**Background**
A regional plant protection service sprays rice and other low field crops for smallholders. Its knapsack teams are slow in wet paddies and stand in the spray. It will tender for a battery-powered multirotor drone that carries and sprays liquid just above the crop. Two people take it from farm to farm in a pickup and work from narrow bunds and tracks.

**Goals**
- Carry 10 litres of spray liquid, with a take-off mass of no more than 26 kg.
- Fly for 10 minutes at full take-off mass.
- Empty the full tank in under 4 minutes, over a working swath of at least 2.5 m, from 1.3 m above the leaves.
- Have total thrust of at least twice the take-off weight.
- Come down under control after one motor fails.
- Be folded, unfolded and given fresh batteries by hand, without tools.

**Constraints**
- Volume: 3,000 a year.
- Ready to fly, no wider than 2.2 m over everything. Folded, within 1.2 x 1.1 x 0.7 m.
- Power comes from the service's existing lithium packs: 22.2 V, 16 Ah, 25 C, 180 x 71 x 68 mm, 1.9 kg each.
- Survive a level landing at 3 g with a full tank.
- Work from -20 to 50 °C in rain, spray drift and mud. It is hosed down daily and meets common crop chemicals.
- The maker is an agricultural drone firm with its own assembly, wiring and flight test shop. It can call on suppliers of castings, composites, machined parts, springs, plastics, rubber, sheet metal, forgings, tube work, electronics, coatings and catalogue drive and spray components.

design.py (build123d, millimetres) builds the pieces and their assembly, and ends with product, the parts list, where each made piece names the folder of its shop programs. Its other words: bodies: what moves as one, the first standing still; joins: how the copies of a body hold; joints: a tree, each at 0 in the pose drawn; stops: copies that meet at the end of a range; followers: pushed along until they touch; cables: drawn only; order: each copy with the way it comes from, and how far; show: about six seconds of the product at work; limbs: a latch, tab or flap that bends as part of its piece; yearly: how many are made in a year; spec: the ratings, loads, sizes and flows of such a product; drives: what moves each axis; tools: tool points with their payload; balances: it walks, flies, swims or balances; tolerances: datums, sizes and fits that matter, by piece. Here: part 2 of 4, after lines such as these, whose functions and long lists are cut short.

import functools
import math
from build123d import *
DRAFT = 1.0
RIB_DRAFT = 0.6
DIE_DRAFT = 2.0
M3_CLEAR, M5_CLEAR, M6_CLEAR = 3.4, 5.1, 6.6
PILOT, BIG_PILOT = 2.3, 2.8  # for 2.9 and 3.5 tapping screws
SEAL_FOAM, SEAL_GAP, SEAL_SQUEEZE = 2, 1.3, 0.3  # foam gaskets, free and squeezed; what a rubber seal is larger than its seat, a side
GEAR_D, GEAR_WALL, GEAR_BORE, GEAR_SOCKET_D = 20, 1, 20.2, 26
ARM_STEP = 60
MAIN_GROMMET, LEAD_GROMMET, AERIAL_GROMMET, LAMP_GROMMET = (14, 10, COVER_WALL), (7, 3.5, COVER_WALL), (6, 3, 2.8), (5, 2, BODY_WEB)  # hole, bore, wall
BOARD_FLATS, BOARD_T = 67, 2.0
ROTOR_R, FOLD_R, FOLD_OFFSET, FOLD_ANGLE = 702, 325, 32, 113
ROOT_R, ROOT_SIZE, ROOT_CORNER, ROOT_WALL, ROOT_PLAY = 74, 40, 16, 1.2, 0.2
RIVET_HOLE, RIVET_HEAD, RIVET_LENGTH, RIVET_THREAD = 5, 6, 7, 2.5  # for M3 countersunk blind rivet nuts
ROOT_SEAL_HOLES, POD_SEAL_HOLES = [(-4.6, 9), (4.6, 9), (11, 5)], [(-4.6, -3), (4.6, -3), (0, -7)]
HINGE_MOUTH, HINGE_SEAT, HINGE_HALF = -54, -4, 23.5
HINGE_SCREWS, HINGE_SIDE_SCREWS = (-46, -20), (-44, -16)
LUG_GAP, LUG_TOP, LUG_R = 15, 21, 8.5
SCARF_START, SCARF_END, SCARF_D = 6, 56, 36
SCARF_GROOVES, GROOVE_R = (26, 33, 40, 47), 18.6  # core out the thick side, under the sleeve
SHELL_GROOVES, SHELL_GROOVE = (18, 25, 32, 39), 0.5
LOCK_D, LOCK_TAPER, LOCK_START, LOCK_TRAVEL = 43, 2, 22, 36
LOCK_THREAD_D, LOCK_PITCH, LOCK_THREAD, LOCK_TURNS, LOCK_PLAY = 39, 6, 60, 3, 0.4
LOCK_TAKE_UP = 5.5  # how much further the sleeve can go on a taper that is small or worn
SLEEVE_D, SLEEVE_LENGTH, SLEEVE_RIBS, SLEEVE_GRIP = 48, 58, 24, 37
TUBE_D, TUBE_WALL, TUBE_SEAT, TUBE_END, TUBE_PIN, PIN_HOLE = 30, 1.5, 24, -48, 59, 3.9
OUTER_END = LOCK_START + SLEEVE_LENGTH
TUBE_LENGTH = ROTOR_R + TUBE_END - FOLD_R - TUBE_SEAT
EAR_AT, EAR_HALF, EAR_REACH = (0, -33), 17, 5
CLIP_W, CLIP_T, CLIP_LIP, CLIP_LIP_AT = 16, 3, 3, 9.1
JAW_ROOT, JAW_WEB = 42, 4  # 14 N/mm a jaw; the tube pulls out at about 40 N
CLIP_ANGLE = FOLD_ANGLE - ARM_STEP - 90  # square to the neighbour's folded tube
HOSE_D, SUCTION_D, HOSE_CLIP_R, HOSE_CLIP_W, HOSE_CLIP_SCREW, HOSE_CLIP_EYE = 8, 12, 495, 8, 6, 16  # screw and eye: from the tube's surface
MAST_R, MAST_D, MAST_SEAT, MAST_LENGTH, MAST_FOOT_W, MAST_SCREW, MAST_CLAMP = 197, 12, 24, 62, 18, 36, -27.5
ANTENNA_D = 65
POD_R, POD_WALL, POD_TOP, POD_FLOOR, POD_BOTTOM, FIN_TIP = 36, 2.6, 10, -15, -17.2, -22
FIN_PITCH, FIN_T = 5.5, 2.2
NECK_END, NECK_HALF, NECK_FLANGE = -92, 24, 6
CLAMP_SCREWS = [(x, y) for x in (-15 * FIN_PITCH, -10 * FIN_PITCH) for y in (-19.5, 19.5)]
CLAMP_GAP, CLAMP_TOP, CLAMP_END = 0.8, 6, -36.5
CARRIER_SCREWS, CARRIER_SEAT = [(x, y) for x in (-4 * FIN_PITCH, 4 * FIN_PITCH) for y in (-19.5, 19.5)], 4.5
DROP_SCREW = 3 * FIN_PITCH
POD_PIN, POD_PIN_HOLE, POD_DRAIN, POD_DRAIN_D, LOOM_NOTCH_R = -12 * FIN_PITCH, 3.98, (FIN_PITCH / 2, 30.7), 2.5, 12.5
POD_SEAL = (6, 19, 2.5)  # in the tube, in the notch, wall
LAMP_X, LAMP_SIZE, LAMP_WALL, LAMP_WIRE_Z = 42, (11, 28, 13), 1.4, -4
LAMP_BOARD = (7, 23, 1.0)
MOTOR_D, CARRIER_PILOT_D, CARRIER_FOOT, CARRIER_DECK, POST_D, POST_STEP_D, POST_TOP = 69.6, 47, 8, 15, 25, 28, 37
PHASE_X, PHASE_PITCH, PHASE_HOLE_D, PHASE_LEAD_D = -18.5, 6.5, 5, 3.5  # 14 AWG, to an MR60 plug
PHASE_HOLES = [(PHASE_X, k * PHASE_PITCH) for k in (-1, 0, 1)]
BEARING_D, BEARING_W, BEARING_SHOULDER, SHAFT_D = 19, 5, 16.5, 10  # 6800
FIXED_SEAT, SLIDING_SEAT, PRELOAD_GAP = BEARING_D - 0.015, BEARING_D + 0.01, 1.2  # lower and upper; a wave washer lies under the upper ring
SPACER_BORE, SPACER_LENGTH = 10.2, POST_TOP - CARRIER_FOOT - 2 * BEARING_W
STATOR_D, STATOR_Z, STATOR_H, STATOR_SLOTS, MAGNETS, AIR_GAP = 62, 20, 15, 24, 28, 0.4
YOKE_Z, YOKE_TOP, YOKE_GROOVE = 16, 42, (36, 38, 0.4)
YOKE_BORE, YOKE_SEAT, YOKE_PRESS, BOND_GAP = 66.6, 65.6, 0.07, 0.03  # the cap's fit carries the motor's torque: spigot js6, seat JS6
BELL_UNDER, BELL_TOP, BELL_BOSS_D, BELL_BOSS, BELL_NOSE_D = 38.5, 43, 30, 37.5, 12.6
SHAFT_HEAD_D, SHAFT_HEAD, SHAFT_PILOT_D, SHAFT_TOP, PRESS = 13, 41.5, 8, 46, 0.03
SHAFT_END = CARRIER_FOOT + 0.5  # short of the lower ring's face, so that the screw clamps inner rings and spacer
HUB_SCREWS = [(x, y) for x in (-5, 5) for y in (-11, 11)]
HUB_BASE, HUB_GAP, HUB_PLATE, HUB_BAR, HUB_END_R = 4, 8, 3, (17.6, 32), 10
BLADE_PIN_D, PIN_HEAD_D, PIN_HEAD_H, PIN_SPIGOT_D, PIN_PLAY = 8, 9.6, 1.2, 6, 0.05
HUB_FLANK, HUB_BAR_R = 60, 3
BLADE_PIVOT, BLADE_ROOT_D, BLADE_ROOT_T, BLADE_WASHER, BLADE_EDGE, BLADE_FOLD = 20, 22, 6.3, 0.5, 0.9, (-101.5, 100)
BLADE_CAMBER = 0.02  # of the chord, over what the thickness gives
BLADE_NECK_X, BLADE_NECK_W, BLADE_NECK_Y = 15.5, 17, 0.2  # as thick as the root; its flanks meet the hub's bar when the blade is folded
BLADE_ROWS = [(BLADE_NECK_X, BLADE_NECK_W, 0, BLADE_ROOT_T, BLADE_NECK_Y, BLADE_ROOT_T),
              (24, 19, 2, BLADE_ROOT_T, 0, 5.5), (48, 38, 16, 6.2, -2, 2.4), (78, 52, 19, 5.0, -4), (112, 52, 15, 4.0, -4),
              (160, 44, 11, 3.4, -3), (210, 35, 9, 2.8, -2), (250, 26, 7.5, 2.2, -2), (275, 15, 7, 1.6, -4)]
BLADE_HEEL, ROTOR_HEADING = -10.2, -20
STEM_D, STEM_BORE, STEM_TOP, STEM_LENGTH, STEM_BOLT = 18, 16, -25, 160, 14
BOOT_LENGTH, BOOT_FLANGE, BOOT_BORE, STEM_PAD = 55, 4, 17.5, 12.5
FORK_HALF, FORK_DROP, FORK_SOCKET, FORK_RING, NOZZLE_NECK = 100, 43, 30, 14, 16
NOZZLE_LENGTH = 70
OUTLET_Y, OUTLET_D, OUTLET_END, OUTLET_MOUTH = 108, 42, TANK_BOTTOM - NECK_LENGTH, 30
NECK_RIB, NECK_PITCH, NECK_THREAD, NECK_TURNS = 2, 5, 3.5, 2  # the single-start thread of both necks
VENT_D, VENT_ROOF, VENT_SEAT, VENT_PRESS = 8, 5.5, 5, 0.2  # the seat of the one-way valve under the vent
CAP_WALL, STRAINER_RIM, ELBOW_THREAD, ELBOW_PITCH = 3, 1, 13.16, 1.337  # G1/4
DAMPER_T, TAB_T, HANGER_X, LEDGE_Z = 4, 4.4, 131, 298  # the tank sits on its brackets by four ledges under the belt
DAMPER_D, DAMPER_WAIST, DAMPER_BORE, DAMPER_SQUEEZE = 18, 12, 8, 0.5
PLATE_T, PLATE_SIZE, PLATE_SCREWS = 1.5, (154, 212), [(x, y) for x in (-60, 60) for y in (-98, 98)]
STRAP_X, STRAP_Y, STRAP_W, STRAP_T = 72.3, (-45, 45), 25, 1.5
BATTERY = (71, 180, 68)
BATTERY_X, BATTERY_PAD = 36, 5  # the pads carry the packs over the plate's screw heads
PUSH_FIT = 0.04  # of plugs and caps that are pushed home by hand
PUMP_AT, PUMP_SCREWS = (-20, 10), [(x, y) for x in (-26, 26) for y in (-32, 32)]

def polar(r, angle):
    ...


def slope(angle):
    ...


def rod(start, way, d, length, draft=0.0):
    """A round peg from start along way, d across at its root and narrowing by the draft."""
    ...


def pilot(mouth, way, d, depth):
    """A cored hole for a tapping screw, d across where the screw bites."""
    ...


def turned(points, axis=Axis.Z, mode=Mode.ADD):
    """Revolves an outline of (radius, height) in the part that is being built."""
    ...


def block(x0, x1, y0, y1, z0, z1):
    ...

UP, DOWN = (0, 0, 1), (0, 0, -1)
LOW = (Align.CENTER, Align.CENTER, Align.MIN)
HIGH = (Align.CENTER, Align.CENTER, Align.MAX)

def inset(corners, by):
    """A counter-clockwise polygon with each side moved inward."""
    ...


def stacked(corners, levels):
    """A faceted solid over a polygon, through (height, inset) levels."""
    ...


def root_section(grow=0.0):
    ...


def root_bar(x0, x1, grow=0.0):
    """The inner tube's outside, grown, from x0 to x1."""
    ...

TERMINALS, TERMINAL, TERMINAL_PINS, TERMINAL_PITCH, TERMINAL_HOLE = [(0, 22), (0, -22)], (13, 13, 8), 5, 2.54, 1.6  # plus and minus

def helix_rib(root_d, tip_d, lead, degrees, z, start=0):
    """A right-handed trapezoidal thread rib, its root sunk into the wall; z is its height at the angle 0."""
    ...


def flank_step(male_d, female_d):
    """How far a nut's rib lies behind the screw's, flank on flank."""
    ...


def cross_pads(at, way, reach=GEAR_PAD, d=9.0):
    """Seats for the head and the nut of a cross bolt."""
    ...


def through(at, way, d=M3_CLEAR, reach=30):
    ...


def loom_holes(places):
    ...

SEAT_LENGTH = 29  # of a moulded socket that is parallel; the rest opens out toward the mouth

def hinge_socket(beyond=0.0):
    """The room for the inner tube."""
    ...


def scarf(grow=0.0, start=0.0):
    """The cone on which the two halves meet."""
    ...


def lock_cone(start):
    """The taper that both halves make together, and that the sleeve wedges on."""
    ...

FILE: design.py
def inner_hinge_moulding():
    """A socket for the inner tube, two lugs for the pivot, an ear for the clip, and a half shell that cradles the outer half."""
    with BuildPart() as hinge:
        with BuildSketch(Plane.YZ.offset(HINGE_MOUTH)):
            RectangleRounded(2 * HINGE_HALF, 2 * HINGE_HALF, HINGE_HALF - 2.8)
        extrude(amount=-HINGE_MOUTH)
        with BuildSketch(Plane.XZ):
            Polygon((0, 0), (-30 * slope(DRAFT), -30), (1, -30), (1, 30), (-30 * slope(DRAFT), 30), align=None)
        extrude(amount=30, both=True, mode=Mode.SUBTRACT)
        add(lock_cone(-1))
        for x in SHELL_GROOVES:
            r = LOCK_D / 2 + (LOCK_START - x) * slope(LOCK_TAPER)
            turned([(r - SHELL_GROOVE, x - 0.7), (r + 1, x - 2), (r + 1, x + 2), (r - SHELL_GROOVE, x + 0.7)], Axis.X, Mode.SUBTRACT)
        add(block(SCARF_START, SCARF_END, 0, 30, -30, 30), mode=Mode.SUBTRACT)
        for side in (1, -1):
            with BuildSketch(Plane.XY.offset(side * LUG_GAP)) as lug:
                Polygon((-22, 0), (2.5, 0), (2.5, 13), (5, 18), (LUG_R, 24), (LUG_R, FOLD_OFFSET + LUG_R), (-3.5, FOLD_OFFSET + LUG_R), (-22, 19), align=None)
                fillet(lug.vertices().group_by(Axis.Y)[-1], 6)
            extrude(amount=side * (LUG_TOP - LUG_GAP), taper=DRAFT)
            with BuildSketch(Plane.XY.offset(side * LUG_TOP)):
                Polygon((-18.5, 15), (-12.5, 15), (-8, 27.5), (-9.8, 29.2), (-18.5, 18.6), align=None)
                Polygon((-10, 15), (-4.5, 15), (-3.2, 25), (-5.6, 25.6), align=None)
                Polygon((-2.3, 15), (1.4, 15), (4.6, 21.5), (5.4, 25.6), (-1, 24.8), align=None)
            extrude(amount=-side * 3, mode=Mode.SUBTRACT)
            add([rod((x, 0, side * 20), (0, 0, side), 8, HINGE_HALF - 20 + 0.5, 3) for x in HINGE_SCREWS])
            add(rod((sum(HINGE_SCREWS) / 2, 0, side * 20), (0, 0, side), 13, HINGE_HALF - 20 + 1, 3))
        ear = [(-2, -4), (EAR_REACH - 1.5, -4), (EAR_REACH, -2.5), (EAR_REACH, 2.5), (EAR_REACH - 1.5, 4), (-2, 4), (-4, 2), (-4, -2)]
        web = [(-7, -14), (EAR_AT[0] - 2.6, EAR_AT[1] + 1), (EAR_AT[0] + 1, EAR_AT[1] + 2), (-3, -14)]
        levels = [(z, abs(z) * slope(RIB_DRAFT)) for z in (-EAR_HALF, 0, EAR_HALF)]
        add([Pos(*EAR_AT) * Rot(0, 0, CLIP_ANGLE) * stacked(ear, levels), stacked(web, levels)])
        for room in (*hinge_socket(), scarf(0.2)):
            add(room, mode=Mode.SUBTRACT)
        add([through((0, FOLD_OFFSET, 0), UP, M5_CLEAR)] + [through((x, 0, 0), UP) for x in HINGE_SCREWS]
            + [pilot((*EAR_AT, s * EAR_HALF), (0, 0, -s), PILOT, EAR_HALF - 1.5) for s in (1, -1)], mode=Mode.SUBTRACT)
    return hinge.part


def make_inner_hinge():
    with BuildPart() as hinge:
        add(inner_hinge_moulding())
        add([through((x, 0, 0), (0, 1, 0)) for x in HINGE_SIDE_SCREWS], mode=Mode.SUBTRACT)
    return hinge.part


def tube_socket(beyond=0.0):
    """The room for the carbon tube and its glue."""
    d, start = TUBE_D + 0.1, TUBE_SEAT + SEAT_LENGTH
    return [rod((TUBE_SEAT, 0, 0), (1, 0, 0), d, SEAT_LENGTH), rod((start, 0, 0), (1, 0, 0), d, OUTER_END - start + beyond, -RIB_DRAFT)]


def outer_hinge_moulding():
    """A socket for the carbon tube; its thick side makes the inner half's shell round, and its tail carries the sleeve's thread."""
    start = SCARF_START + 0.3
    with BuildPart() as lug:
        with BuildSketch():
            with Locations((0, FOLD_OFFSET)):
                Circle(6.6)
            Polygon((10.8, 8), (15, 8), (15, 23), (4, FOLD_OFFSET + 2), (1, FOLD_OFFSET - 1), (10.8, 21.4), align=None)
        extrude(amount=LUG_GAP - 0.15, taper=DRAFT)
        mirror(about=Plane.XY)
    with BuildPart() as hinge:
        add([lock_cone(start), rod((SCARF_END, 0, 0), (1, 0, 0), LOCK_D - 2 * (SCARF_END - LOCK_START) * slope(LOCK_TAPER), 1, 69)])
        for x in SCARF_GROOVES:
            turned([(GROOVE_R, x - 1.6), (LOCK_D / 2 + 1, x - 2), (LOCK_D / 2 + 1, x + 2), (GROOVE_R, x + 1.6)], Axis.X, Mode.SUBTRACT)
        add(block(0, OUTER_END, -30, 0, -30, 30), mode=Mode.SUBTRACT)
        add([scarf(start=start), rod((SCARF_END, 0, 0), (1, 0, 0), SCARF_D, OUTER_END - SCARF_END)])
        add(Rot(0, 90, 0) * helix_rib(SCARF_D, LOCK_THREAD_D, LOCK_PITCH, 360 * LOCK_TURNS, LOCK_THREAD, 15))
        add(lug.part)
        for room in (*tube_socket(), *[rod((0, FOLD_OFFSET, 0), (0, 0, s), 4.2, LUG_GAP, -DRAFT) for s in (1, -1)]):
            add(room, mode=Mode.SUBTRACT)
        turned([(0, start), (16.1, start), (15.9, TUBE_SEAT - 2.5), (14, TUBE_SEAT - 1.5), (14, TUBE_SEAT), (0, TUBE_SEAT)], Axis.X, Mode.SUBTRACT)
        add(rod((start, 1.8, 0), (1, 0, 0), 31.4, TUBE_SEAT - start - 3, DRAFT), mode=Mode.SUBTRACT)
    return hinge.part


def make_outer_hinge():
    with BuildPart() as hinge:
        add(outer_hinge_moulding())
        add([through((0, FOLD_OFFSET, 0), UP, M5_CLEAR), through((TUBE_PIN, 0, 0), UP, PIN_HOLE)], mode=Mode.SUBTRACT)
    return hinge.part


SLEEVE_THREAD = LOCK_THREAD + LOCK_PITCH - LOCK_START - flank_step(LOCK_THREAD_D, SCARF_D + LOCK_PLAY)


def make_lock_sleeve():
    """Along z from its mouth. Its one turn of thread runs in the middle of three, and draws its taper over both hinge halves."""
    r, seat, bore = SLEEVE_D / 2, SCARF_END - LOCK_START + LOCK_TAKE_UP, (LOCK_THREAD_D + LOCK_PLAY) / 2
    with BuildPart() as sleeve:
        turned([(LOCK_D / 2 + 0.8, 0), (r + 0.3, 0), (r - 0.4, SLEEVE_GRIP + 2), (r - 2.1, SLEEVE_LENGTH - 6), (r - 2.3, SLEEVE_LENGTH), (bore, SLEEVE_LENGTH), (bore, seat + 1),
                *[(LOCK_D / 2 - z * slope(LOCK_TAPER), z) for z in (seat, 0.8)]])
        add(helix_rib(2 * bore, SCARF_D + LOCK_PLAY, LOCK_PITCH, 330, SLEEVE_THREAD, 15))
        with BuildSketch():
            with PolarLocations(r, SLEEVE_RIBS):
                Circle(1.4)
        extrude(amount=SLEEVE_GRIP, taper=DRAFT)
    return sleeve.part


def clip_reach():
    """From the ear to the axis of the neighbour's folded tube."""
    point = (Vector(0, -FOLD_OFFSET).rotate(Axis.Z, FOLD_ANGLE) + Vector(FOLD_R, FOLD_OFFSET)).rotate(Axis.Z, -ARM_STEP)
    return round((point - Vector(FOLD_R + EAR_AT[0], EAR_AT[1])).dot(Vector(polar(1, CLIP_ANGLE))), 2)


def make_stowage_clip():
    """A fork that straddles the ear at its origin; its jaws spring over the neighbour's folded tube, and keep it between their lips and the middle tongue."""
    reach, z, t, gape, lip = clip_reach(), EAR_HALF, CLIP_T, TUBE_D / 2 + 0.05, TUBE_D / 2 - CLIP_LIP
    fork = [(EAR_REACH, z + t), (-5, z + t), (-5, z), (EAR_REACH, z)]
    inside = [(reach - gape, t / 2), (JAW_ROOT, t / 2), (JAW_ROOT, gape - 1), (JAW_ROOT + 1, gape), (reach + CLIP_LIP_AT - 4, gape), (reach + CLIP_LIP_AT, lip), (reach + 22, lip + 5.5)]
    outside = [(reach + 21, lip + 8), (reach + CLIP_LIP_AT + 0.5, lip + t), (reach + 6, gape + t), (JAW_ROOT, gape + t)]
    window = [(JAW_ROOT - JAW_WEB, gape), (EAR_REACH + t, z)]

    def drafted(half, side):
        return stacked(half + [(x, -y) for x, y in reversed(half)], [(y, side * abs(y) * slope(RIB_DRAFT)) for y in (-CLIP_W / 2, 0, CLIP_W / 2)])

    with BuildPart() as clip:
        with Locations(Rot(90, 0, 0)):
            add(drafted(inside + outside + fork, 1))
            add(drafted(window, -1), mode=Mode.SUBTRACT)
        add(through((0, 0, 0), UP, 3.2), mode=Mode.SUBTRACT)
    return clip.part


CLAMP_SLIT, CLAMP_NEAR, CLAMP_FAR = 1.6, 3, 7


def make_hose_clip(tube_d=TUBE_D):
    """A slit ring on a tube, with an eye for the hose under it."""
    r = tube_d / 2
    screw, eye = -r - HOSE_CLIP_SCREW, -r - HOSE_CLIP_EYE
    with BuildPart() as clip:
        with BuildSketch(Plane.YZ):
            Circle(r + 2)
            Polygon((-CLAMP_NEAR, 3 - r), (-CLAMP_NEAR, screw - 3.2), (0, screw - 3.2), (0, eye), (CLAMP_FAR, eye), (CLAMP_FAR, 3 - r), align=None)
            Circle(r, mode=Mode.SUBTRACT)
            Rectangle(CLAMP_SLIT, 40, align=(Align.CENTER, Align.MAX), mode=Mode.SUBTRACT)
            with Locations((3, eye)):
                Circle(HOSE_D / 2 + 1.9)
                Circle(HOSE_D / 2 + 0.2, mode=Mode.SUBTRACT)
        extrude(amount=HOSE_CLIP_W / 2, both=True)
        add([rod((0, 0, screw), (0, -1, 0), 3.2, 8), rod((0, 0, screw), (0, 1, 0), PILOT, 8)], mode=Mode.SUBTRACT)
    return clip.part


def make_leg_clip():
    return make_hose_clip(GEAR_D)


def make_mast_foot():
    """A slit ring on the left inner tube, with a socket for the mast."""
    with BuildPart() as foot:
        with BuildSketch(Plane.YZ):
            add(root_section(2.6))
        extrude(amount=MAST_FOOT_W / 2, both=True, taper=RIB_DRAFT)
        with BuildSketch(Plane.YZ):
            Polygon((-CLAMP_NEAR, -20), (-CLAMP_NEAR, MAST_CLAMP - 4), (CLAMP_FAR, MAST_CLAMP - 4), (CLAMP_FAR, -20), align=None)
        extrude(amount=MAST_FOOT_W / 2, both=True, taper=RIB_DRAFT)
        add(rod((0, 0, 18), UP, MAST_D + 5, 28))
        add(root_bar(-20, 20), mode=Mode.SUBTRACT)
        add([block(-20, 20, -CLAMP_SLIT / 2, CLAMP_SLIT / 2, -40, 0), rod((0, 0, MAST_SEAT), UP, MAST_D + 0.2, 30)], mode=Mode.SUBTRACT)
        add([rod((0, 0, MAST_CLAMP), (0, -1, 0), 3.2, 8), rod((0, 0, MAST_CLAMP), (0, 1, 0), PILOT, 8), rod((0, 0, MAST_SCREW), (1, 0, 0), 3.2, 12)], mode=Mode.SUBTRACT)
    return foot.part


def make_mast():
    with BuildPart() as mast:
        with BuildSketch():
            Circle(MAST_D / 2)
            Circle(MAST_D / 2 - 1.5, mode=Mode.SUBTRACT)
        extrude(amount=MAST_LENGTH)
        add(rod((0, 0, MAST_SCREW - MAST_SEAT), (1, 0, 0), PILOT, MAST_D), mode=Mode.SUBTRACT)
    return mast.part


# ---------------------------------------------------------------- drive unit

def fins(stations, half, top, tip):
    """Cooling fins across the pod, thinner toward their tips."""
    thin = abs(tip - top) * slope(DIE_DRAFT)
    return [Solid.extrude(Face(Wire.make_polygon([(x + dx, -half, z) for dx, z in ((-FIN_T / 2, top), (FIN_T / 2, top), (FIN_T / 2 - thin, tip), (thin - FIN_T / 2, tip))])),
                          (0, 2 * half, 0)) for x in stations]


def neck_rib(x, side, high=30):
    """A rib round the clamp's half tube."""
    r = TUBE_D / 2
    rib = revolve(Face(Wire.make_polygon([(x - 1.2, 0, r + 1), (x + 1.2, 0, r + 1), (x + 0.8, 0, r + 5), (x - 0.8, 0, r + 5)])), Axis.X, mode=Mode.PRIVATE)
    return Compound((rib & block(x - 2, x + 2, -30, 30, min(side * 2, side * high), max(side * 2, side * high))).solids())


def loom_notch(grow=0.0):
    r, top = LOOM_NOTCH_R + grow, POD_TOP + grow
    with BuildSketch() as notch:
        with BuildLine():
            ThreePointArc((-r, 0), (0, -r), (r, 0))
            Polyline((r, 0), (r + 0.5, top), (-r - 0.5, top), (-r, 0))
        make_face()
    return notch.sketch


def motor_pod_casting():
    """A finned tray for the speed controller, with the lower half of the tube clamp and a hood for the lamp."""
    r = TUBE_D / 2
    with BuildPart() as pod:
        with BuildSketch():
            Circle(POD_R)
        extrude(amount=FIN_TIP, taper=DIE_DRAFT)
        add(block(-40, 40, -40, 40, FIN_TIP - 1, POD_BOTTOM).cut(*fins([k * FIN_PITCH for k in range(-5, 6)], 41, POD_BOTTOM, FIN_TIP - 1)), mode=Mode.SUBTRACT)
        add([rod((s * DROP_SCREW, 0, POD_FLOOR - 1), DOWN, 7, POD_FLOOR - 1 - FIN_TIP, DIE_DRAFT) for s in (1, -1)])
        add(rod((0, 0, 0), UP, 2 * POD_R, POD_TOP, DIE_DRAFT))
        with BuildSketch():
            with Locations((NECK_END, 0)):
                Rectangle(-NECK_END - 20, 2 * NECK_HALF, align=(Align.MIN, Align.CENTER))
        extrude(amount=-NECK_FLANGE, taper=DIE_DRAFT)
        half_tube = Solid.make_loft([Wire.make_polygon([(x0, -20, z), (-25, -20, z), (-25, 20, z), (x0, 20, z)]) for x0, z in ((NECK_END + 0.3, -3), (NECK_END + 1, -20))])
        add(rod((NECK_END, 0, 0), (1, 0, 0), TUBE_D + 5.4, 70) & half_tube)
        add([neck_rib(k * FIN_PITCH, -1) for k in range(-16, -6) if k not in (-15, -10)])
        add(rod((POD_PIN, 0, -r), DOWN, 8.6, -r - FIN_TIP, DIE_DRAFT))
        with BuildSketch(Plane.XZ):
            Polygon((30, 0), (LAMP_X + 6, 0), (LAMP_X + 6, 1.8), (30, 7), align=None)
        hood = extrude(amount=20, both=True, mode=Mode.PRIVATE)
        add(hood & stacked([(20, -16), (LAMP_X + 7, -15), (LAMP_X + 7, 15), (20, 16)], [(0, 0), (8, 8 * slope(3))]))
        with BuildSketch(Plane.XY.offset(POD_TOP)) as tray:
            Circle(POD_R - POD_WALL)
            with Locations(*CARRIER_SCREWS):
                Circle(5.4, mode=Mode.SUBTRACT)
            fillet(tray.vertices(), 1.5)
        extrude(amount=POD_FLOOR - POD_TOP, taper=DIE_DRAFT, mode=Mode.SUBTRACT)
        add([rod((*p, FIN_TIP), UP, 7.4, CARRIER_SEAT - FIN_TIP, 1.4) for p in CARRIER_SCREWS], mode=Mode.SUBTRACT)
        # The tube lies in the cradle against a shoulder, clocked by a pin; its loom goes on through a notch in the tray's wall.
        add(rod((NECK_END - 1, 0, 0), (1, 0, 0), TUBE_D, TUBE_END - NECK_END + 1), mode=Mode.SUBTRACT)
        extrude(Plane.YZ.offset(TUBE_END) * loom_notch(), amount=22, mode=Mode.SUBTRACT)
    return pod.part


def make_motor_pod():
    with BuildPart() as pod:
        add(motor_pod_casting())
        add([rod((*p, POD_TOP), DOWN, M3_CLEAR, 8) for p in CARRIER_SCREWS] + [rod((*p, 0), DOWN, 3, NECK_FLANGE + 1) for p in CLAMP_SCREWS]
            + [rod((s * DROP_SCREW, 0, FIN_TIP), UP, 3, 8) for s in (1, -1)] + [rod((POD_R + 1, 0, LAMP_WIRE_Z), (-1, 0, 0), 3, 6)]
            + [rod((POD_PIN, 0, FIN_TIP), UP, POD_PIN_HOLE, 9), rod((*POD_DRAIN, POD_FLOOR), DOWN, POD_DRAIN_D, 4)], mode=Mode.SUBTRACT)
    return pod.part


def make_pod_seal():
    """A boot that plugs the arm tube's end and fills the tray's notch, where the stator carrier presses on it"""
    spigot, length, wall = POD_SEAL
    with BuildPart() as seal:
        extrude(Plane.YZ * loom_notch(SEAL_SQUEEZE), amount=length)
        add(rod((0, 0, 0), (-1, 0, 0), TUBE_D - 2 * TUBE_WALL + 2 * SEAL_SQUEEZE, spigot, DRAFT))
        extrude(Plane.YZ.offset(wall - spigot) * loom_notch(SEAL_SQUEEZE - wall), amount=length + spigot, mode=Mode.SUBTRACT)
        add(loom_holes(POD_SEAL_HOLES), mode=Mode.SUBTRACT)
    return seal.part


def make_clamp_cap():
    with BuildPart() as cap:
        with BuildSketch(Plane.XY.offset(CLAMP_GAP)):
            with Locations(((NECK_END + CLAMP_END) / 2, 0)):
                RectangleRounded(CLAMP_END - NECK_END, 2 * NECK_HALF, 3)
        extrude(amount=CLAMP_TOP - CLAMP_GAP, taper=DIE_DRAFT)
        half_tube = stacked([(NECK_END + 0.3, -20), (CLAMP_END - 0.3, -20), (CLAMP_END - 0.3, 20), (NECK_END + 0.3, 20)], [(3, 0), (20, 0.7)])
        add(rod((NECK_END, 0, 0), (1, 0, 0), TUBE_D + 5, 70) & half_tube)
        add([neck_rib(k * FIN_PITCH, 1) for k in (-16, -9, -8, -7)] + [neck_rib(k * FIN_PITCH, 1, 15) for k in range(-14, -10)])
        add(rod((NECK_END - 1, 0, 0), (1, 0, 0), TUBE_D, 60), mode=Mode.SUBTRACT)
        add([rod((*p, CLAMP_TOP), DOWN, 3.8, CLAMP_TOP, DIE_DRAFT) for p in CLAMP_SCREWS] + [rod((POD_PIN, 0, 18), DOWN, 3.2, 5, DIE_DRAFT)], mode=Mode.SUBTRACT)
    return cap.part


def make_lamp_lens():
    """A green cup, potted under the pod's hood; its origin is the middle of its rim."""
    deep, wide, high = LAMP_SIZE
    with BuildPart() as lens:
        with BuildSketch():
            RectangleRounded(deep, wide, 2.5)
        extrude(amount=-high, taper=2)
        with BuildSketch():
            RectangleRounded(deep - 2 * LAMP_WALL, wide - 2 * LAMP_WALL, 1.1)
        extrude(amount=LAMP_WALL - high, taper=2, mode=Mode.SUBTRACT)
        with BuildSketch(Plane.YZ.offset(-deep / 2 - 1)):
            Polygon((-2.2, 0), (-1.8, LAMP_WIRE_Z - 2), (1.8, LAMP_WIRE_Z - 2), (2.2, 0), align=None)
        extrude(amount=3.5, mode=Mode.SUBTRACT)
    return lens.part


def make_lamp_board():
    with BuildPart() as board:
        Box(*LAMP_BOARD, align=LOW)
    return board.part


def make_stator_carrier():
    """Closes the pod and carries the stator on its post. The lower bearing is fixed and takes the thrust; the upper one slides."""
    r, low, high, neck, c = MOTOR_D / 2, FIXED_SEAT / 2, SLIDING_SEAT / 2, BEARING_SHOULDER / 2, 0.4
    floor = POST_TOP - BEARING_W - PRELOAD_GAP
    with BuildPart() as carrier:
        turned([(low + c, CARRIER_FOOT), (CARRIER_PILOT_D / 2 - c, CARRIER_FOOT), (CARRIER_PILOT_D / 2, CARRIER_FOOT + c), (CARRIER_PILOT_D / 2, POD_TOP), (r, POD_TOP),
                (r, CARRIER_DECK - c), (r - c, CARRIER_DECK), (POST_STEP_D / 2, CARRIER_DECK), (POST_STEP_D / 2, STATOR_Z), (POST_D / 2, STATOR_Z), (POST_D / 2, POST_TOP - c),
                (POST_D / 2 - c, POST_TOP), (high + c, POST_TOP), (high, POST_TOP - c), (high, floor), (neck, floor),
                (neck, CARRIER_FOOT + BEARING_W), (low, CARRIER_FOOT + BEARING_W), (low, CARRIER_FOOT + c)])
        add([rod((*p, CARRIER_DECK), DOWN, 3, 6) for p in CARRIER_SCREWS] + [rod((*p, CARRIER_DECK), DOWN, PHASE_HOLE_D, 8) for p in PHASE_HOLES], mode=Mode.SUBTRACT)
    return carrier.part


def make_bearing_spacer():
    """Between the inner rings"""
    return make_ring(SPACER_BORE, BELL_NOSE_D, SPACER_LENGTH)


def make_bell_cap():
    """Its nose rests on the upper bearing's inner ring; the shaft's head lies in the counterbore."""
    r, spigot, c = MOTOR_D / 2, (YOKE_SEAT + YOKE_PRESS) / 2, 0.5
    with BuildPart() as cap:
        turned([(SHAFT_D / 2, POST_TOP), (BELL_NOSE_D / 2, POST_TOP), (BELL_NOSE_D / 2, BELL_BOSS), (BELL_BOSS_D / 2, BELL_BOSS), (BELL_BOSS_D / 2 + 1.5, BELL_UNDER),
                (spigot - c, BELL_UNDER), (spigot, BELL_UNDER + c), (spigot, YOKE_TOP), (r, YOKE_TOP), (r, BELL_TOP - c), (r - c, BELL_TOP),
                (SHAFT_HEAD_D / 2 + 0.25, BELL_TOP), (SHAFT_HEAD_D / 2 + 0.25, SHAFT_HEAD), (SHAFT_D / 2 + 0.4, SHAFT_HEAD), (SHAFT_D / 2, SHAFT_HEAD - 0.4)])
        add([rod((*p, BELL_TOP), DOWN, 3, 7) for p in HUB_SCREWS], mode=Mode.SUBTRACT)
    return cap.part


def make_bell_yoke():
    """The magnets stop on the step in its bore, and the cap is pressed in above it. The finished bell is balanced with putty"""
    r, bore, seat, step, c = MOTOR_D / 2, YOKE_BORE / 2, YOKE_SEAT / 2, STATOR_Z + STATOR_H, 0.3
    low, high, deep = YOKE_GROOVE
    with BuildPart() as yoke:
        turned([(bore, YOKE_Z + c), (bore + c, YOKE_Z), (r - c, YOKE_Z), (r, YOKE_Z + c), (r, low), (r - deep, low), (r - deep, high), (r, high), (r, YOKE_TOP),
                (seat, YOKE_TOP), (seat, step), (bore, step)])
    return yoke.part


SHAFT_TAP, SHAFT_DRILL = 9, 12


def make_rotor_shaft():
    r, c = SHAFT_D / 2, 0.4
    with BuildPart() as shaft:
        turned([(2, SHAFT_END), (r - c, SHAFT_END), (r, SHAFT_END + c), (r, POST_TOP), (r + PRESS / 2, POST_TOP + c), (r + PRESS / 2, SHAFT_HEAD), (SHAFT_HEAD_D / 2, SHAFT_HEAD),
                (SHAFT_HEAD_D / 2, BELL_TOP - 0.2), (SHAFT_PILOT_D / 2 - 0.05, BELL_TOP - 0.2), (SHAFT_PILOT_D / 2 - 0.05, SHAFT_TOP - c), (SHAFT_PILOT_D / 2 - c, SHAFT_TOP), (0, SHAFT_TOP),
                (0, SHAFT_END + SHAFT_DRILL + 1), (1.65, SHAFT_END + SHAFT_DRILL), (1.65, SHAFT_END + SHAFT_TAP), (2, SHAFT_END + SHAFT_TAP)])
    return shaft.part


def hub_outline():
    """A lozenge with round ends, over both blade pins and the bar between them."""
    half, corner = Vector(HUB_BAR) / 2, 3
    with BuildSketch() as plan:
        with BuildLine():
            a = Vector(BLADE_PIVOT, 0) + Vector(polar(HUB_END_R, HUB_FLANK))
            top = a.Y + (a.X - half.X) / slope(HUB_FLANK)
            CenterArc((BLADE_PIVOT, 0), HUB_END_R, -HUB_FLANK, 2 * HUB_FLANK)
            CenterArc((-BLADE_PIVOT, 0), HUB_END_R, 180 - HUB_FLANK, 2 * HUB_FLANK)
            for s in (1, -1):
                Polyline((a.X, s * a.Y), (half.X, s * top), (-half.X, s * top), (-a.X, s * a.Y))
        make_face()
    return plan.sketch


BLADE_PINS = [(BLADE_PIVOT, 0), (-BLADE_PIVOT, 0)]
PIN_FOOT, PIN_TOP = 0.1, HUB_BASE + HUB_GAP + HUB_PLATE - 0.3


def make_blade_hub():
    """Stands on the bell. The bar between the blade pins carries the top plate and stops the folded blades."""
    with BuildPart() as hub:
        extrude(hub_outline(), amount=HUB_BASE)
        with BuildSketch(Plane.XY.offset(HUB_BASE)):
            RectangleRounded(*HUB_BAR, HUB_BAR_R)
        extrude(amount=HUB_GAP)
        add([through((*p, 0), UP) for p in HUB_SCREWS] + [through((*p, 0), UP, BLADE_PIN_D) for p in BLADE_PINS] + [through((0, 0, 0), UP, SHAFT_PILOT_D)], mode=Mode.SUBTRACT)
        add([rod((*p, 0), UP, PIN_HEAD_D + 0.4, PIN_HEAD_H) for p in BLADE_PINS], mode=Mode.SUBTRACT)
    return hub.part


def make_blade_pin():
    """Pressed into the hub from below; its spigot fits the top plate, so that it bears the blade's 2.2 kN in double shear. Heights are the hub's."""
    r, seat, spigot, shoulder, c = BLADE_PIN_D / 2 - 0.01, (BLADE_PIN_D + PRESS) / 2, (PIN_SPIGOT_D - PIN_PLAY) / 2, HUB_BASE + HUB_GAP, 0.3
    with BuildPart() as pin:
        turned([(0, PIN_FOOT), (PIN_HEAD_D / 2, PIN_FOOT), (PIN_HEAD_D / 2, PIN_HEAD_H), (seat, PIN_HEAD_H), (seat, HUB_BASE - c), (r, HUB_BASE), (r, shoulder - c), (r - c, shoulder),
                (spigot, shoulder), (spigot, PIN_TOP - c), (spigot - c, PIN_TOP), (2, PIN_TOP), (2, PIN_TOP - SHAFT_TAP), (1.65, PIN_TOP - SHAFT_TAP),
                (1.65, PIN_TOP - SHAFT_DRILL), (0, PIN_TOP - SHAFT_DRILL - 1)])
    return pin.part


def make_hub_plate(pin_holes=PIN_SPIGOT_D):
    with BuildPart() as plate:
        with BuildSketch():
            add(hub_outline())
            with Locations(*HUB_SCREWS):
                Circle(M3_CLEAR / 2, mode=Mode.SUBTRACT)
            with Locations(*BLADE_PINS):
                Circle(pin_holes / 2, mode=Mode.SUBTRACT)
        extrude(amount=HUB_PLATE)
    return plate.part


def blade_section(x, chord, pitch, thick, sweep, edge=BLADE_EDGE):
    """A cambered aerofoil with blunt edges; the leading edge lies toward +y."""
    stations = [(1 - math.cos(math.pi * k / 8)) / 2 for k in range(9)]
    peak = 0.385 if chord > 25 else 0.5
    belly = [(math.sqrt(u) * (1 - u) if chord > 25 else math.sqrt(u * (1 - u))) / peak for u in stations]
    width = chord * math.cos(math.radians(pitch))
    upper, arch = (0.8, 4 * BLADE_CAMBER * chord) if chord > 25 or x > 100 else (0.5, 0)

    def side(share, sign):
        return [Vector(x, y := sweep + width * (0.5 - u), y * slope(pitch) + arch * u * (1 - u) + sign * (edge / 2 + share * (thick - edge) * b))
                for u, b in zip(stations, belly)]

    top, under = side(upper, 1), side(1 - upper, -1)
    return Wire([Edge.make_spline(top, parameters=list(range(9))), Edge.make_line(top[-1], under[-1]),
                 Edge.make_spline(under[::-1], parameters=list(range(9))), Edge.make_line(under[0], top[0])])


@functools.cache
def blade_foil():
    return Solid.make_loft([blade_section(*row) for row in BLADE_ROWS])

def make_blade_ccw():
    """Along x from its pivot. The two of a rotor are paired within 0.1 g."""
    with BuildPart() as blade:
        with BuildSketch():
            with BuildLine():
                CenterArc((0, 0), BLADE_ROOT_D / 2, 90, 180)
                flanks = [Spline((0, s * BLADE_ROOT_D / 2), (BLADE_NECK_X, BLADE_NECK_Y + s * BLADE_NECK_W / 2), tangents=[(1, 0), (1, 0)]) for s in (1, -1)]
                Line(flanks[0] @ 1, flanks[1] @ 1)
            make_face()
            split(bisect_by=Plane.YZ.offset(BLADE_HEEL))
        extrude(amount=BLADE_ROOT_T / 2, both=True)
        add(blade_foil())
        add(through((0, 0, 0), UP, BLADE_PIN_D + 0.2), mode=Mode.SUBTRACT)
    return blade.part


def make_blade_cw():
    with BuildPart() as blade:
        add(make_blade_ccw())
        mirror(about=Plane.XZ, mode=Mode.REPLACE)
    return blade.part


# ---------------------------------------------------------------- spray drops

def make_stem_root():
    """A soft socket that lets the drop give way; its origin is on the pod's underside."""
    with BuildPart() as root:
        with BuildSketch():
            SlotCenterToCenter(2 * DROP_SCREW, 11)
            Circle(14)
        extrude(amount=-BOOT_FLANGE, taper=DRAFT)
        turned([(12.6, -BOOT_FLANGE), (11.8, -BOOT_LENGTH), (0, -BOOT_LENGTH), (0, -BOOT_FLANGE)])
        with BuildSketch(Plane.XY.offset(-BOOT_FLANGE)):
            Rectangle(8, 2 * (STEM_PAD + (STEM_BOLT - STEM_TOP - BOOT_FLANGE) * slope(RIB_DRAFT)))
        extrude(amount=STEM_TOP - STEM_BOLT + BOOT_FLANGE - 5, taper=RIB_DRAFT)
        turned([(0, 0), (7.5, 0), (7, STEM_TOP), (BOOT_BORE / 2, STEM_TOP), (BOOT_BORE / 2, -BOOT_LENGTH), (0, -BOOT_LENGTH)], mode=Mode.SUBTRACT)
        add([through((s * DROP_SCREW, 0, 0), UP, reach=6) for s in (1, -1)] + [through((0, 0, STEM_TOP - STEM_BOLT), (0, 1, 0))], mode=Mode.SUBTRACT)
    return root.part


def make_nozzle_fork():
    """An inverted Y of I-section arms; its origin is where the stem ends."""
    end = -FORK_DROP + FORK_RING / 2
    arm = [(0, -13), (FORK_HALF - 9, end - 6), (FORK_HALF - 9, end + 6), (0, 9)]
    with BuildPart() as fork:
        with BuildSketch(Plane.XZ):
            Polygon(*arm, *[(-x, z) for x, z in reversed(arm[1:3])], align=None)
        extrude(amount=6, both=True, taper=DRAFT)
        panel = inset([(9, -15), (FORK_HALF - 11, end - 5.4), (FORK_HALF - 11, end + 6.8), (9, 5.2)], 2.4)
        for side in (1, -1):
            with BuildSketch(Plane.XZ.offset(side * 6)):
                Polygon(*panel, align=None)
                mirror(about=Plane.YZ)
                Polygon((-8, -3.5), (-8, -12.3), (0, -10.2), (8, -12.3), (8, -3.5), align=None)
            extrude(amount=-side * 4.7, taper=2, mode=Mode.SUBTRACT)
        add([rod((0, 0, -2.6), UP, STEM_D + 6, FORK_SOCKET + 2.6)] + [rod((s * FORK_HALF, 0, -FORK_DROP), UP, NOZZLE_NECK + 7, FORK_RING) for s in (1, -1)])
        add(cross_pads((0, 0, STEM_BOLT), (0, 1, 0), STEM_PAD))
        add([rod((0, 0, 0), UP, STEM_D + 0.2, FORK_SOCKET), through((0, 0, STEM_BOLT), (0, 1, 0))]
            + [through((s * FORK_HALF, 0, end), UP, NOZZLE_NECK + 0.3, 12) for s in (1, -1)], mode=Mode.SUBTRACT)
    return fork.part


# ---------------------------------------------------------------- bought parts

def make_screw(d, length, head_d, head_h, top_d, key, tip=None):
    """The origin is under the head; the shank points down."""
    r, tip = d / 2, tip or (0.12 * d, 0.38 * d)
    with BuildPart() as screw:
        turned([(0, -length), (tip[1], -length), (r, tip[0] - length), (r, 0), (head_d / 2, 0), (head_d / 2, head_h * (0.9 if top_d > 0.8 * head_d else 0.3)),
                (top_d / 2, head_h), (0, head_h)])
        with BuildSketch(Plane.XY.offset(head_h)):
            RegularPolygon(key / 2, 6, major_radius=False)
        extrude(amount=-0.55 * head_h, mode=Mode.SUBTRACT)
    return screw.part


def cap_screw(d, length):
    head, key = {3: (5.5, 2.5), 5: (8.5, 4)}[d]
    return make_screw(d, length, head, d, 0.9 * head, key)


def button_screw(d, length):
    head, key = {3: (5.7, 2), 4: (7.6, 2.5), 6: (10.5, 4)}[d]
    return make_screw(d, length, head, 0.55 * d, 0.5 * head, key)


def tapping_screw(d, length):
    return make_screw(d, length, 1.89 * d, 0.83 * d, 1.25 * d, 0.6 * d, (0.8 * d, 0.1 * d))


def make_lock_nut(d):
    flats, hexagon, high = {3: (5.5, 2.4, 4), 5: (8, 4.7, 6.2), 6: (10, 5.2, 7)}[d]
    with BuildPart() as nut:
        with BuildSketch():
            RegularPolygon(flats / 2, 6, major_radius=False)
        extrude(amount=hexagon)
        Cylinder(0.46 * flats, high, align=LOW)
        Cylinder(d / 2, high, align=LOW, mode=Mode.SUBTRACT)
    return nut.part


def make_rivet_nut():
    """M3, as set from outside; its origin is on its flush head."""
    r, sunk = RIVET_HOLE / 2, (RIVET_HEAD - RIVET_HOLE) / 2
    with BuildPart() as nut:
        turned([(1.9, 0), (r + sunk, 0), (r, -sunk), (r, -ROOT_WALL), (r + 0.8, -ROOT_WALL), (r + 0.8, -ROOT_WALL - 1), (r, -ROOT_WALL - 1), (r, -RIVET_LENGTH),
                (1.5, -RIVET_LENGTH), (1.5, -RIVET_THREAD), (1.9, -RIVET_THREAD)])
    return nut.part


def make_ring(bore, outside, high, z=0.0):
    """Washers, inserts, gaskets, bearing rings and plain tubes."""
    with BuildPart() as ring:
        turned([(bore / 2, z), (outside / 2, z), (outside / 2, z + high), (bore / 2, z + high)])
    return ring.part


def make_damper(d, waist, bore, plate):
    """One of two rubber bushes whose waists meet in a plate; a sleeve through both sets their squeeze. Its origin is on the plate."""
    with BuildPart() as damper:
        turned([(bore / 2, 0.1 - plate / 2), (waist / 2, 0.1 - plate / 2), (waist / 2, 0), (d / 2, 0), (d / 2, DAMPER_T + DAMPER_SQUEEZE), (bore / 2, DAMPER_T + DAMPER_SQUEEZE)])
    return damper.part


def make_spring_washer(bore, outside, gap):
    r, t, high = outside / 2 + 0.1, 0.25, gap + 0.2
    with BuildPart() as spring:
        with BuildSketch(Plane.XZ):
            with BuildLine():
                for z in (0, t):
                    ThreePointArc((-r, high - t + z), (0, z), (r, high - t + z))
                for x in (-r, r):
                    Line((x, high - t), (x, high))
            make_face()
        extrude(amount=r, both=True)
        add(make_ring(bore, outside, high + 2, -1), mode=Mode.INTERSECT)
    return spring.part


def make_dowel(d, length):
    with BuildPart() as pin:
        Cylinder(d / 2, length, align=LOW)
        chamfer(pin.edges().filter_by(GeomType.CIRCLE), 0.1 * d)
    return pin.part


def make_arm_tube():
    with BuildPart() as tube:
        add(make_ring(TUBE_D - 2 * TUBE_WALL, TUBE_D, TUBE_LENGTH))
        add([through((0, 0, TUBE_PIN - TUBE_SEAT), (1, 0, 0), 4), rod((0, 0, TUBE_LENGTH + POD_PIN - TUBE_END), (1, 0, 0), 4.05, TUBE_D)], mode=Mode.SUBTRACT)
    return tube.part


def make_stem():
    with BuildPart() as stem:
        add(make_ring(STEM_BORE, STEM_D, STEM_LENGTH))
        add([through((0, 0, z), (0, 1, 0)) for z in (STEM_BOLT, STEM_LENGTH - STEM_BOLT)], mode=Mode.SUBTRACT)
    return stem.part


def make_stator():
    """A laminated star with a coil on each tooth."""
    with BuildPart() as stator:
        with BuildSketch(Plane.XY.offset(STATOR_Z)):
            Circle(STATOR_D / 2)
            Circle(STATOR_D / 2 - 1.5, mode=Mode.SUBTRACT)
            with PolarLocations(STATOR_D / 2, STATOR_SLOTS, 180 / STATOR_SLOTS):
                Rectangle(5, 1.6, mode=Mode.SUBTRACT)
            with PolarLocations(23, STATOR_SLOTS):
                Rectangle(15, 2.4)
            Circle(17)
            Circle(POST_D / 2 + BOND_GAP, mode=Mode.SUBTRACT)
        extrude(amount=STATOR_H)
        with BuildSketch(Plane.XY.offset(STATOR_Z - 2.5)):
            with PolarLocations(0, STATOR_SLOTS):
                Polygon((17.6, -2), (28.6, -3.4), (28.6, 3.4), (17.6, 2), align=None)
        extrude(amount=STATOR_H + 5)
    return stator.part


def make_magnet_ring():
    with BuildPart() as ring:
        with BuildSketch(Plane.XY.offset(STATOR_Z)):
            Circle(YOKE_BORE / 2 - BOND_GAP)
            Circle(STATOR_D / 2 + AIR_GAP, mode=Mode.SUBTRACT)
            with PolarLocations(STATOR_D / 2, MAGNETS):
                Rectangle(3.4, 1, mode=Mode.SUBTRACT)
        extrude(amount=STATOR_H)
    return ring.part


ESC_R, ESC_H, ESC_BACK, MR60, MR60_NOSE = 29, 14, -25, (20.5, 8.2), 7


def keyed(size, grow=0.0):
    """A connector's section, long along y, keyed by two cut corners."""
    long, thick = size
    with BuildSketch() as plan:
        Rectangle(thick + 2 * grow, long + 2 * grow)
        chamfer(plan.vertices().group_by(Axis.Y)[-1], 0.3 * thick + 0.6 * grow)
    return plan.sketch


def make_phase_plug():
    """Bonded under the carrier; it enters the controller's socket as the motor is set on its pod."""
    with BuildPart() as plug:
        extrude(keyed(MR60), amount=CARRIER_FOOT - POD_FLOOR - ESC_H)
        extrude(keyed(MR60, PUSH_FIT / 2 - 0.9), amount=-MR60_NOSE)
        chamfer(plug.edges().group_by(Axis.Z)[0], 0.8)
    return plug.part


def make_speed_controller():
    with BuildPart() as esc:
        with BuildSketch(Plane.XY.offset(POD_FLOOR)):
            Circle(ESC_R)
            with Locations(*CARRIER_SCREWS):
                Circle(7.5, mode=Mode.SUBTRACT)
            with Locations((ESC_BACK, 0)):
                Rectangle(20, 60, align=(Align.MAX, Align.CENTER), mode=Mode.SUBTRACT)
        extrude(amount=ESC_H)
        extrude(Pos(PHASE_X, 0, POD_FLOOR + ESC_H) * keyed(MR60, -0.9), amount=-MR60_NOSE - 0.5, mode=Mode.SUBTRACT)
    return esc.part


def make_module(wide, deep, high, ribs=0):
    """A cased avionics unit on its adhesive pad."""
    with BuildPart() as module:
        with BuildSketch():
            RectangleRounded(wide, deep, 3)
        extrude(amount=high)
        chamfer(module.edges().group_by(Axis.Z)[-1], 1)
        if ribs:
            with Locations((0, 0, high)), GridLocations(wide / (ribs + 2), 0, ribs, 1):
                Box(1.6, deep - 12, 1.6, mode=Mode.SUBTRACT)
    return module.part


CONTROLLER, CONTROLLER_Y, SIGNAL_PLUG, SIGNAL_NOSE, SIGNAL_GRIP = (39, 54, 16), 4, (7.5, 4.2), 4, 3


def controller_ports():
    """Each with z outward: six speed controllers, receiver, spray system, antenna, tail lamp and supply."""
    x, y = CONTROLLER[0] / 2, CONTROLLER[1] / 2
    ends = [(12, 1, 5), (0, 1, 5), (-12, 1, 5), (-12, -1, 5), (0, -1, 5), (12, -1, 5), (0, -1, 11), (-12, -1, 11), (-12, 1, 11)]
    return [Plane((u, s * y, z), UP, (0, s, 0)) for u, s, z in ends] + [Plane((s * x, v, 7), UP, (s, 0, 0)) for s, v in ((1, -14), (-1, 6))]


def make_flight_controller():
    with BuildPart() as controller:
        add(make_module(*CONTROLLER, 6))
        for port in controller_ports():
            extrude(port * keyed(SIGNAL_PLUG), amount=-SIGNAL_NOSE, mode=Mode.SUBTRACT)
    return controller.part


def make_signal_plug():
    with BuildPart() as plug:
        extrude(keyed(SIGNAL_PLUG, PUSH_FIT / 2), amount=-SIGNAL_NOSE)
        extrude(keyed(SIGNAL_PLUG, 0.4), amount=SIGNAL_GRIP)
    return plug.part


def make_tail_lamp():
    """A fluted lens in a bezel."""
    with BuildPart() as lamp:
        with BuildSketch(Plane.XZ) as face:
            Polygon((-9, 7), (9, 7), (13, 27), (-13, 27), align=None)
            fillet(face.vertices(), 3)
        extrude(amount=5, taper=15)
        with BuildSketch(Plane.XZ.offset(5)):
            Polygon((-6.4, 10), (6.4, 10), (9.2, 24), (-9.2, 24), align=None)
            with Locations((0, 17)), GridLocations(2.6, 0, 5, 1):
                Rectangle(1.2, 12, mode=Mode.SUBTRACT)
        extrude(amount=-0.8, mode=Mode.SUBTRACT)
    return lamp.part


ANTENNA_SOCKET = 5


def make_antenna():
    """Its origin is the floor of its socket."""
    r = ANTENNA_D / 2
    with BuildPart() as antenna:
        with BuildSketch(Plane.XZ):
            with BuildLine():
                Polyline((0, 13), (0, 0), (MAST_D / 2 + 0.05, 0), (MAST_D / 2 + 0.05, -ANTENNA_SOCKET), (9, -ANTENNA_SOCKET), (11, 0), (r - 5, 1))
                ThreePointArc((r - 5, 1), (r, 5.5), (r - 4, 10.5))
                ThreePointArc((r - 4, 10.5), (r / 2, 12.3), (0, 13))
            make_face()
        revolve(axis=Axis.Z)
    return antenna.part


def make_battery():
    """A shrink-wrapped pack; a framed charge gauge with its button is on the rear end, and the balance socket on the front."""
    wide, long, high = BATTERY
    with BuildPart() as pack:
        Box(wide, long, high, align=LOW)
        fillet(pack.edges().filter_by(Axis.Y), 4)
        with BuildSketch(Plane.XZ.offset(long / 2)):
            with Locations((0, high / 2)):
                RectangleRounded(52, 48, 14)
                RectangleRounded(15, 15, 2, mode=Mode.SUBTRACT)
        extrude(amount=-2.5, mode=Mode.SUBTRACT)
        with Locations((0, long / 2, high - 14)):
            Box(19, 12, 6, mode=Mode.SUBTRACT)
    return pack.part


def make_battery_pad():
    with BuildPart() as pad:
        Box(BATTERY[0] - 8, BATTERY[1] - 4, BATTERY_PAD, align=HIGH)
    return pad.part


def make_strap():
    """Round both packs and under the plate; its origin is under the plate."""
    wide, high = 2 * BATTERY_X + BATTERY[0], PLATE_T + BATTERY_PAD + BATTERY[2]
    with BuildPart() as strap:
        with BuildSketch(Plane.XZ):
            with Locations((0, high / 2)):
                RectangleRounded(wide + 2 * STRAP_T, high + 2 * STRAP_T, 2)
                RectangleRounded(wide, high, 0.5, mode=Mode.SUBTRACT)
        extrude(amount=STRAP_W / 2, both=True)
    return strap.part


FUSE_BOX, FUSE_LEAD = (70, 20, 16), 10


def make_link_fuse():
    """A strip fuse in its box, which is glued on the rear strap; both leads leave toward +y."""
    return make_module(*FUSE_BOX, 5)


XT60_SIZE = (15.6, 8.1)


def make_xt60_socket():
    with BuildPart() as socket:
        extrude(keyed(XT60_SIZE), amount=12)
        extrude(Pos(0, 0, 5) * keyed(XT60_SIZE, -0.9), amount=7, mode=Mode.SUBTRACT)
    return socket.part


def make_xt60_plug():
    with BuildPart() as plug:
        extrude(Pos(0, 0, 5) * keyed(XT60_SIZE, PUSH_FIT / 2 - 0.9), amount=7)
        extrude(Pos(0, 0, 12) * keyed(XT60_SIZE), amount=8)
    return plug.part


LUG_T, LUG_REACH, LUG_LENGTH, LUG_WASHER = 1.5, 16, 14, 1.5


def make_terminal():
    """A tapped brass block under the board, soldered in by 25 pins; its origin is on the board's underside."""
    with BuildPart() as terminal:
        Box(*TERMINAL, align=HIGH)
        add(rod((0, 0, -0.4), DOWN, 6, TERMINAL[2]), mode=Mode.SUBTRACT)
        with GridLocations(TERMINAL_PITCH, TERMINAL_PITCH, TERMINAL_PINS, TERMINAL_PINS):
            Box(1.1, 1.1, BOARD_T + 1, align=LOW)
    return terminal.part


def make_cable_lug():
    """An angled ring lug on its terminal; its barrel, in a glued shrink sleeve, points down through the cover."""
    with BuildPart() as lug:
        with BuildSketch():
            with Locations((LUG_REACH / 2, 0)):
                SlotCenterToCenter(LUG_REACH, 12)
            Circle(3.2, mode=Mode.SUBTRACT)
        extrude(amount=-LUG_T)
        add(rod((LUG_REACH, 0, -LUG_T), DOWN, MAIN_GROMMET[1] + SEAL_SQUEEZE, LUG_LENGTH - LUG_T))
    return lug.part


def make_grommet(hole, bore, wall):
    """Its origin is on the wall, which lies below."""
    r, lip = hole / 2, 1.5
    with BuildPart() as grommet:
        turned([(bore / 2, lip), (r + lip, lip), (r + lip, 0), (r + 0.1, 0), (r + 0.1, -wall), (r + lip, -wall), (r + lip, -wall - lip), (bore / 2, -wall - lip)])
    return grommet.part


def make_phase_bush():
    """Lines the carrier's hole for a phase lead; its origin is under its flange."""
    r, bore, deep = PHASE_HOLE_D / 2, PHASE_LEAD_D / 2, CARRIER_DECK - CARRIER_FOOT
    with BuildPart() as bush:
        turned([(bore, 0.8), (r + 0.6, 0.8), (r + 0.6, 0), (r + 0.1, 0), (r + 0.1, -deep), (bore, -deep)])
    return bush.part


QS10, QS10_SOCKET, QS10_PLUG, QS10_NOSE, QS10_PITCH, MAIN_LEAD_D = (36, 17), 34, 26, 14, 18, 8  # for 16 mm2 leads
HOLDER_T, HOLDER_REACH = 3, 33
IN_HOLDER = Location(Plane((-HOLDER_REACH, -QS10_SOCKET / 2, HOLDER_T + QS10[1] / 2), UP, (0, -1, 0)))


def make_power_socket():
    """Its origin is its mouth, which faces up."""
    with BuildPart() as socket:
        extrude(keyed(QS10), amount=-QS10_SOCKET)
        extrude(keyed(QS10, -1.5), amount=-QS10_NOSE, mode=Mode.SUBTRACT)
    return socket.part


def make_power_plug():
    with BuildPart() as plug:
        extrude(keyed(QS10), amount=QS10_PLUG)
        extrude(keyed(QS10, PUSH_FIT / 2 - 1.5), amount=-QS10_NOSE)
    return plug.part


def make_main_socket():
    """The craft's half of the main plug, one with its holder, whose spigot enters a bracket's tab"""
    with BuildPart() as socket:
        with BuildSketch():
            with Locations((-HOLDER_REACH / 2, 0)):
                RectangleRounded(HOLDER_REACH + 18, 18, 3)
        extrude(amount=HOLDER_T)
        add([IN_HOLDER * make_power_socket(), rod((0, 0, 0), DOWN, DAMPER_WAIST - 0.2, TAB_T - 0.4)])
        add(through((0, 0, 0), UP, M6_CLEAR), mode=Mode.SUBTRACT)
    return socket.part


LEAD_PLUG = 12  # half the length of the mated pair


def make_lead_plug():
    """A keyed plug and socket in a lead, along x."""
    with BuildPart() as plug:
        extrude(Plane((0, 0, 0), UP, (1, 0, 0)) * keyed((12, 7)), amount=LEAD_PLUG, both=True)
    return plug.part


PUMP_AXIS, PUMP_FOOT, PUMP_INLET, PUMP_OUTLET = -31, 2, (72, 10), (44, -38)
PUMP_DAMPER, PUMP_STACK = (14, 9, 6), 2 * DAMPER_T + PUMP_FOOT


def make_pump_body():
    """Foot, motor stator, eccentric housing and valve head; its origin is on the tank's underside."""
    with BuildPart() as pump:
        with BuildSketch(Plane.XY.offset(-DAMPER_T)):
            RectangleRounded(68, 80, 8)
            with Locations(*PUMP_SCREWS):
                Circle(PUMP_DAMPER[1] / 2, mode=Mode.SUBTRACT)
        extrude(amount=-PUMP_FOOT)
        with Locations((0, 0, -10)):
            Box(44, 30, 10)
        add([rod((-30, 0, PUMP_AXIS), (1, 0, 0), 44, 50), rod((-52, 0, PUMP_AXIS), (1, 0, 0), 38, 22)])
        with BuildSketch(Plane.YZ.offset(18)):
            with Locations((0, PUMP_AXIS)):
                RectangleRounded(48, 46, 9)
        extrude(amount=40)
        with BuildSketch(Plane.YZ.offset(58)):
            with Locations((0, PUMP_AXIS)), GridLocations(36, 34, 2, 2):
                Circle(3)
        extrude(amount=2.5)
        add([rod((PUMP_INLET[0], PUMP_INLET[1], PUMP_AXIS), (-1, 0, 0), 10.5, 16), rod((*PUMP_OUTLET, PUMP_AXIS), (0, 1, 0), 6.5, 16)])
        add(rod((-52, 0, PUMP_AXIS), (1, 0, 0), 8, 20), mode=Mode.SUBTRACT)
    return pump.part


def make_pump_rotor():
    with BuildPart() as rotor:
        turned([(0, -56), (21, -56), (23, -54), (23, -30.5), (19.4, -30.5), (19.4, -52.5), (3.97, -52.5), (3.97, -32.1), (0, -32.1)], Axis.X)
    return rotor.part


def make_strainer():
    """A mesh thimble that stands up into the outlet; its rim lies between the gaskets."""
    with BuildPart() as strainer:
        turned([(10, 0), (OUTLET_D / 2 - NECK_RIB, 0), (OUTLET_D / 2 - NECK_RIB, STRAINER_RIM), (11.5, STRAINER_RIM), (10.5, 34), (0, 34), (0, 33), (9.5, 33)])
        with Locations((0, 0, 20)), PolarLocations(10, 6):
            Box(6, 7, 22, mode=Mode.SUBTRACT)
    return strainer.part


def make_vent_valve():
    """A duckbill in its cartridge: air comes in, liquid stays in. Its origin is its top."""
    r = (VENT_D + VENT_PRESS) / 2
    with BuildPart() as valve:
        turned([(2.2, 0), (r, 0), (r, -VENT_SEAT), (3, -VENT_SEAT), (1.2, -VENT_SEAT - 4), (0.5, -VENT_SEAT - 4), (2.2, -VENT_SEAT)])
    return valve.part


ELBOW_DROP, ELBOW_REACH, METER_LENGTH = 15, 26, 46


def make_elbow():
    """Its origin is under its G1/4 thread; the push-in port points along x."""
    with BuildPart() as elbow:
        Cylinder(ELBOW_THREAD / 2, 8, align=LOW)
        with BuildSketch():
            RegularPolygon(8.5, 6, major_radius=False)
        extrude(amount=-4)
        add([rod((0, 0, 0), DOWN, 16, ELBOW_DROP), rod((-9, 0, -ELBOW_DROP), (1, 0, 0), 20, ELBOW_REACH + 9)])
        add([rod((0, 0, 8), DOWN, 9, ELBOW_DROP + 8), rod((-5, 0, -ELBOW_DROP), (1, 0, 0), 9.4, 30), rod((ELBOW_REACH - 14, 0, -ELBOW_DROP), (1, 0, 0), SUCTION_D, 14)], mode=Mode.SUBTRACT)
    return elbow.part


def make_flow_meter():
    """Its inlet stem sits in the elbow, whose mouth is its origin."""
    with BuildPart() as meter:
        add([rod((-14, 0, 0), (1, 0, 0), SUCTION_D + PUSH_FIT, METER_LENGTH + 14), rod((20, 0, -10), UP, 32, 22)])
        add(rod((-14, 0, 0), (1, 0, 0), 8.5, METER_LENGTH + 14), mode=Mode.SUBTRACT)
    return meter.part


FITTING_D, FITTING_HALF = 14, 20


def make_fitting(branch):
    """A push-in union along x for 8 mm hose, or with a branch up z a tee."""
    ways = [(1, 0, 0), (-1, 0, 0)] + [UP] * branch
    with BuildPart() as fitting:
        add([rod((0, 0, 0), (1, 0, 0), 12, 8), rod((0, 0, 0), (-1, 0, 0), 12, 8)] + [rod((0, 0, 0), UP, 11, 8)] * branch)
        add([rod(Vector(way) * 7.5, way, FITTING_D, FITTING_HALF - 10.5) for way in ways] + [rod(Vector(way) * 16, way, 11, FITTING_HALF - 16) for way in ways])
        add([through((0, 0, 0), (1, 0, 0), HOSE_D + 0.2)] + [rod((0, 0, 0), UP, HOSE_D, 30)] * branch, mode=Mode.SUBTRACT)
    return fitting.part


NOZZLE_CAP, NOZZLE_PORT, NOZZLE_TOP = 22, (-24, -11), 30


def make_nozzle_body(on_fork):
    """With an anti-drip valve toward +y. On a fork the hose enters its threaded neck; on a stem, a side port."""
    end = NOZZLE_CAP - NOZZLE_LENGTH
    with BuildPart() as body:
        turned([(0, 0), (10, 0), (10, -4), (8.5, -6), (8.5, end + 3), (10.5, end + 3), (10.5, end), (7.5, end), (7.5, end - 10), (0, end - 10)])
        add([rod((0, 0, -28), (0, 1, 0), 16, 16), rod((0, 14, -28), (0, 1, 0), 24, 15), rod((0, 29, -28), (0, 1, 0), 15, 5)])
        if on_fork:
            add([rod((0, 0, 0), UP, NOZZLE_NECK, FORK_RING + 8), rod((0, 0, 0), UP, 13, NOZZLE_TOP)])
            add(rod((0, 0, NOZZLE_TOP), DOWN, HOSE_D, 14), mode=Mode.SUBTRACT)
        else:
            add([rod((0, 0, 0), UP, STEM_BORE - 0.2, 24), rod((0, 0, NOZZLE_PORT[1]), (-1, 0, 0), 13, -NOZZLE_PORT[0])])
            add([through((0, 0, STEM_BOLT), (0, 1, 0)), rod((0, 0, NOZZLE_PORT[1]), (-1, 0, 0), HOSE_D, 30)], mode=Mode.SUBTRACT)
        add(rod((0, 0, end - 10), UP, 5, -end + (28 if on_fork else 2)), mode=Mode.SUBTRACT)
    return body.part
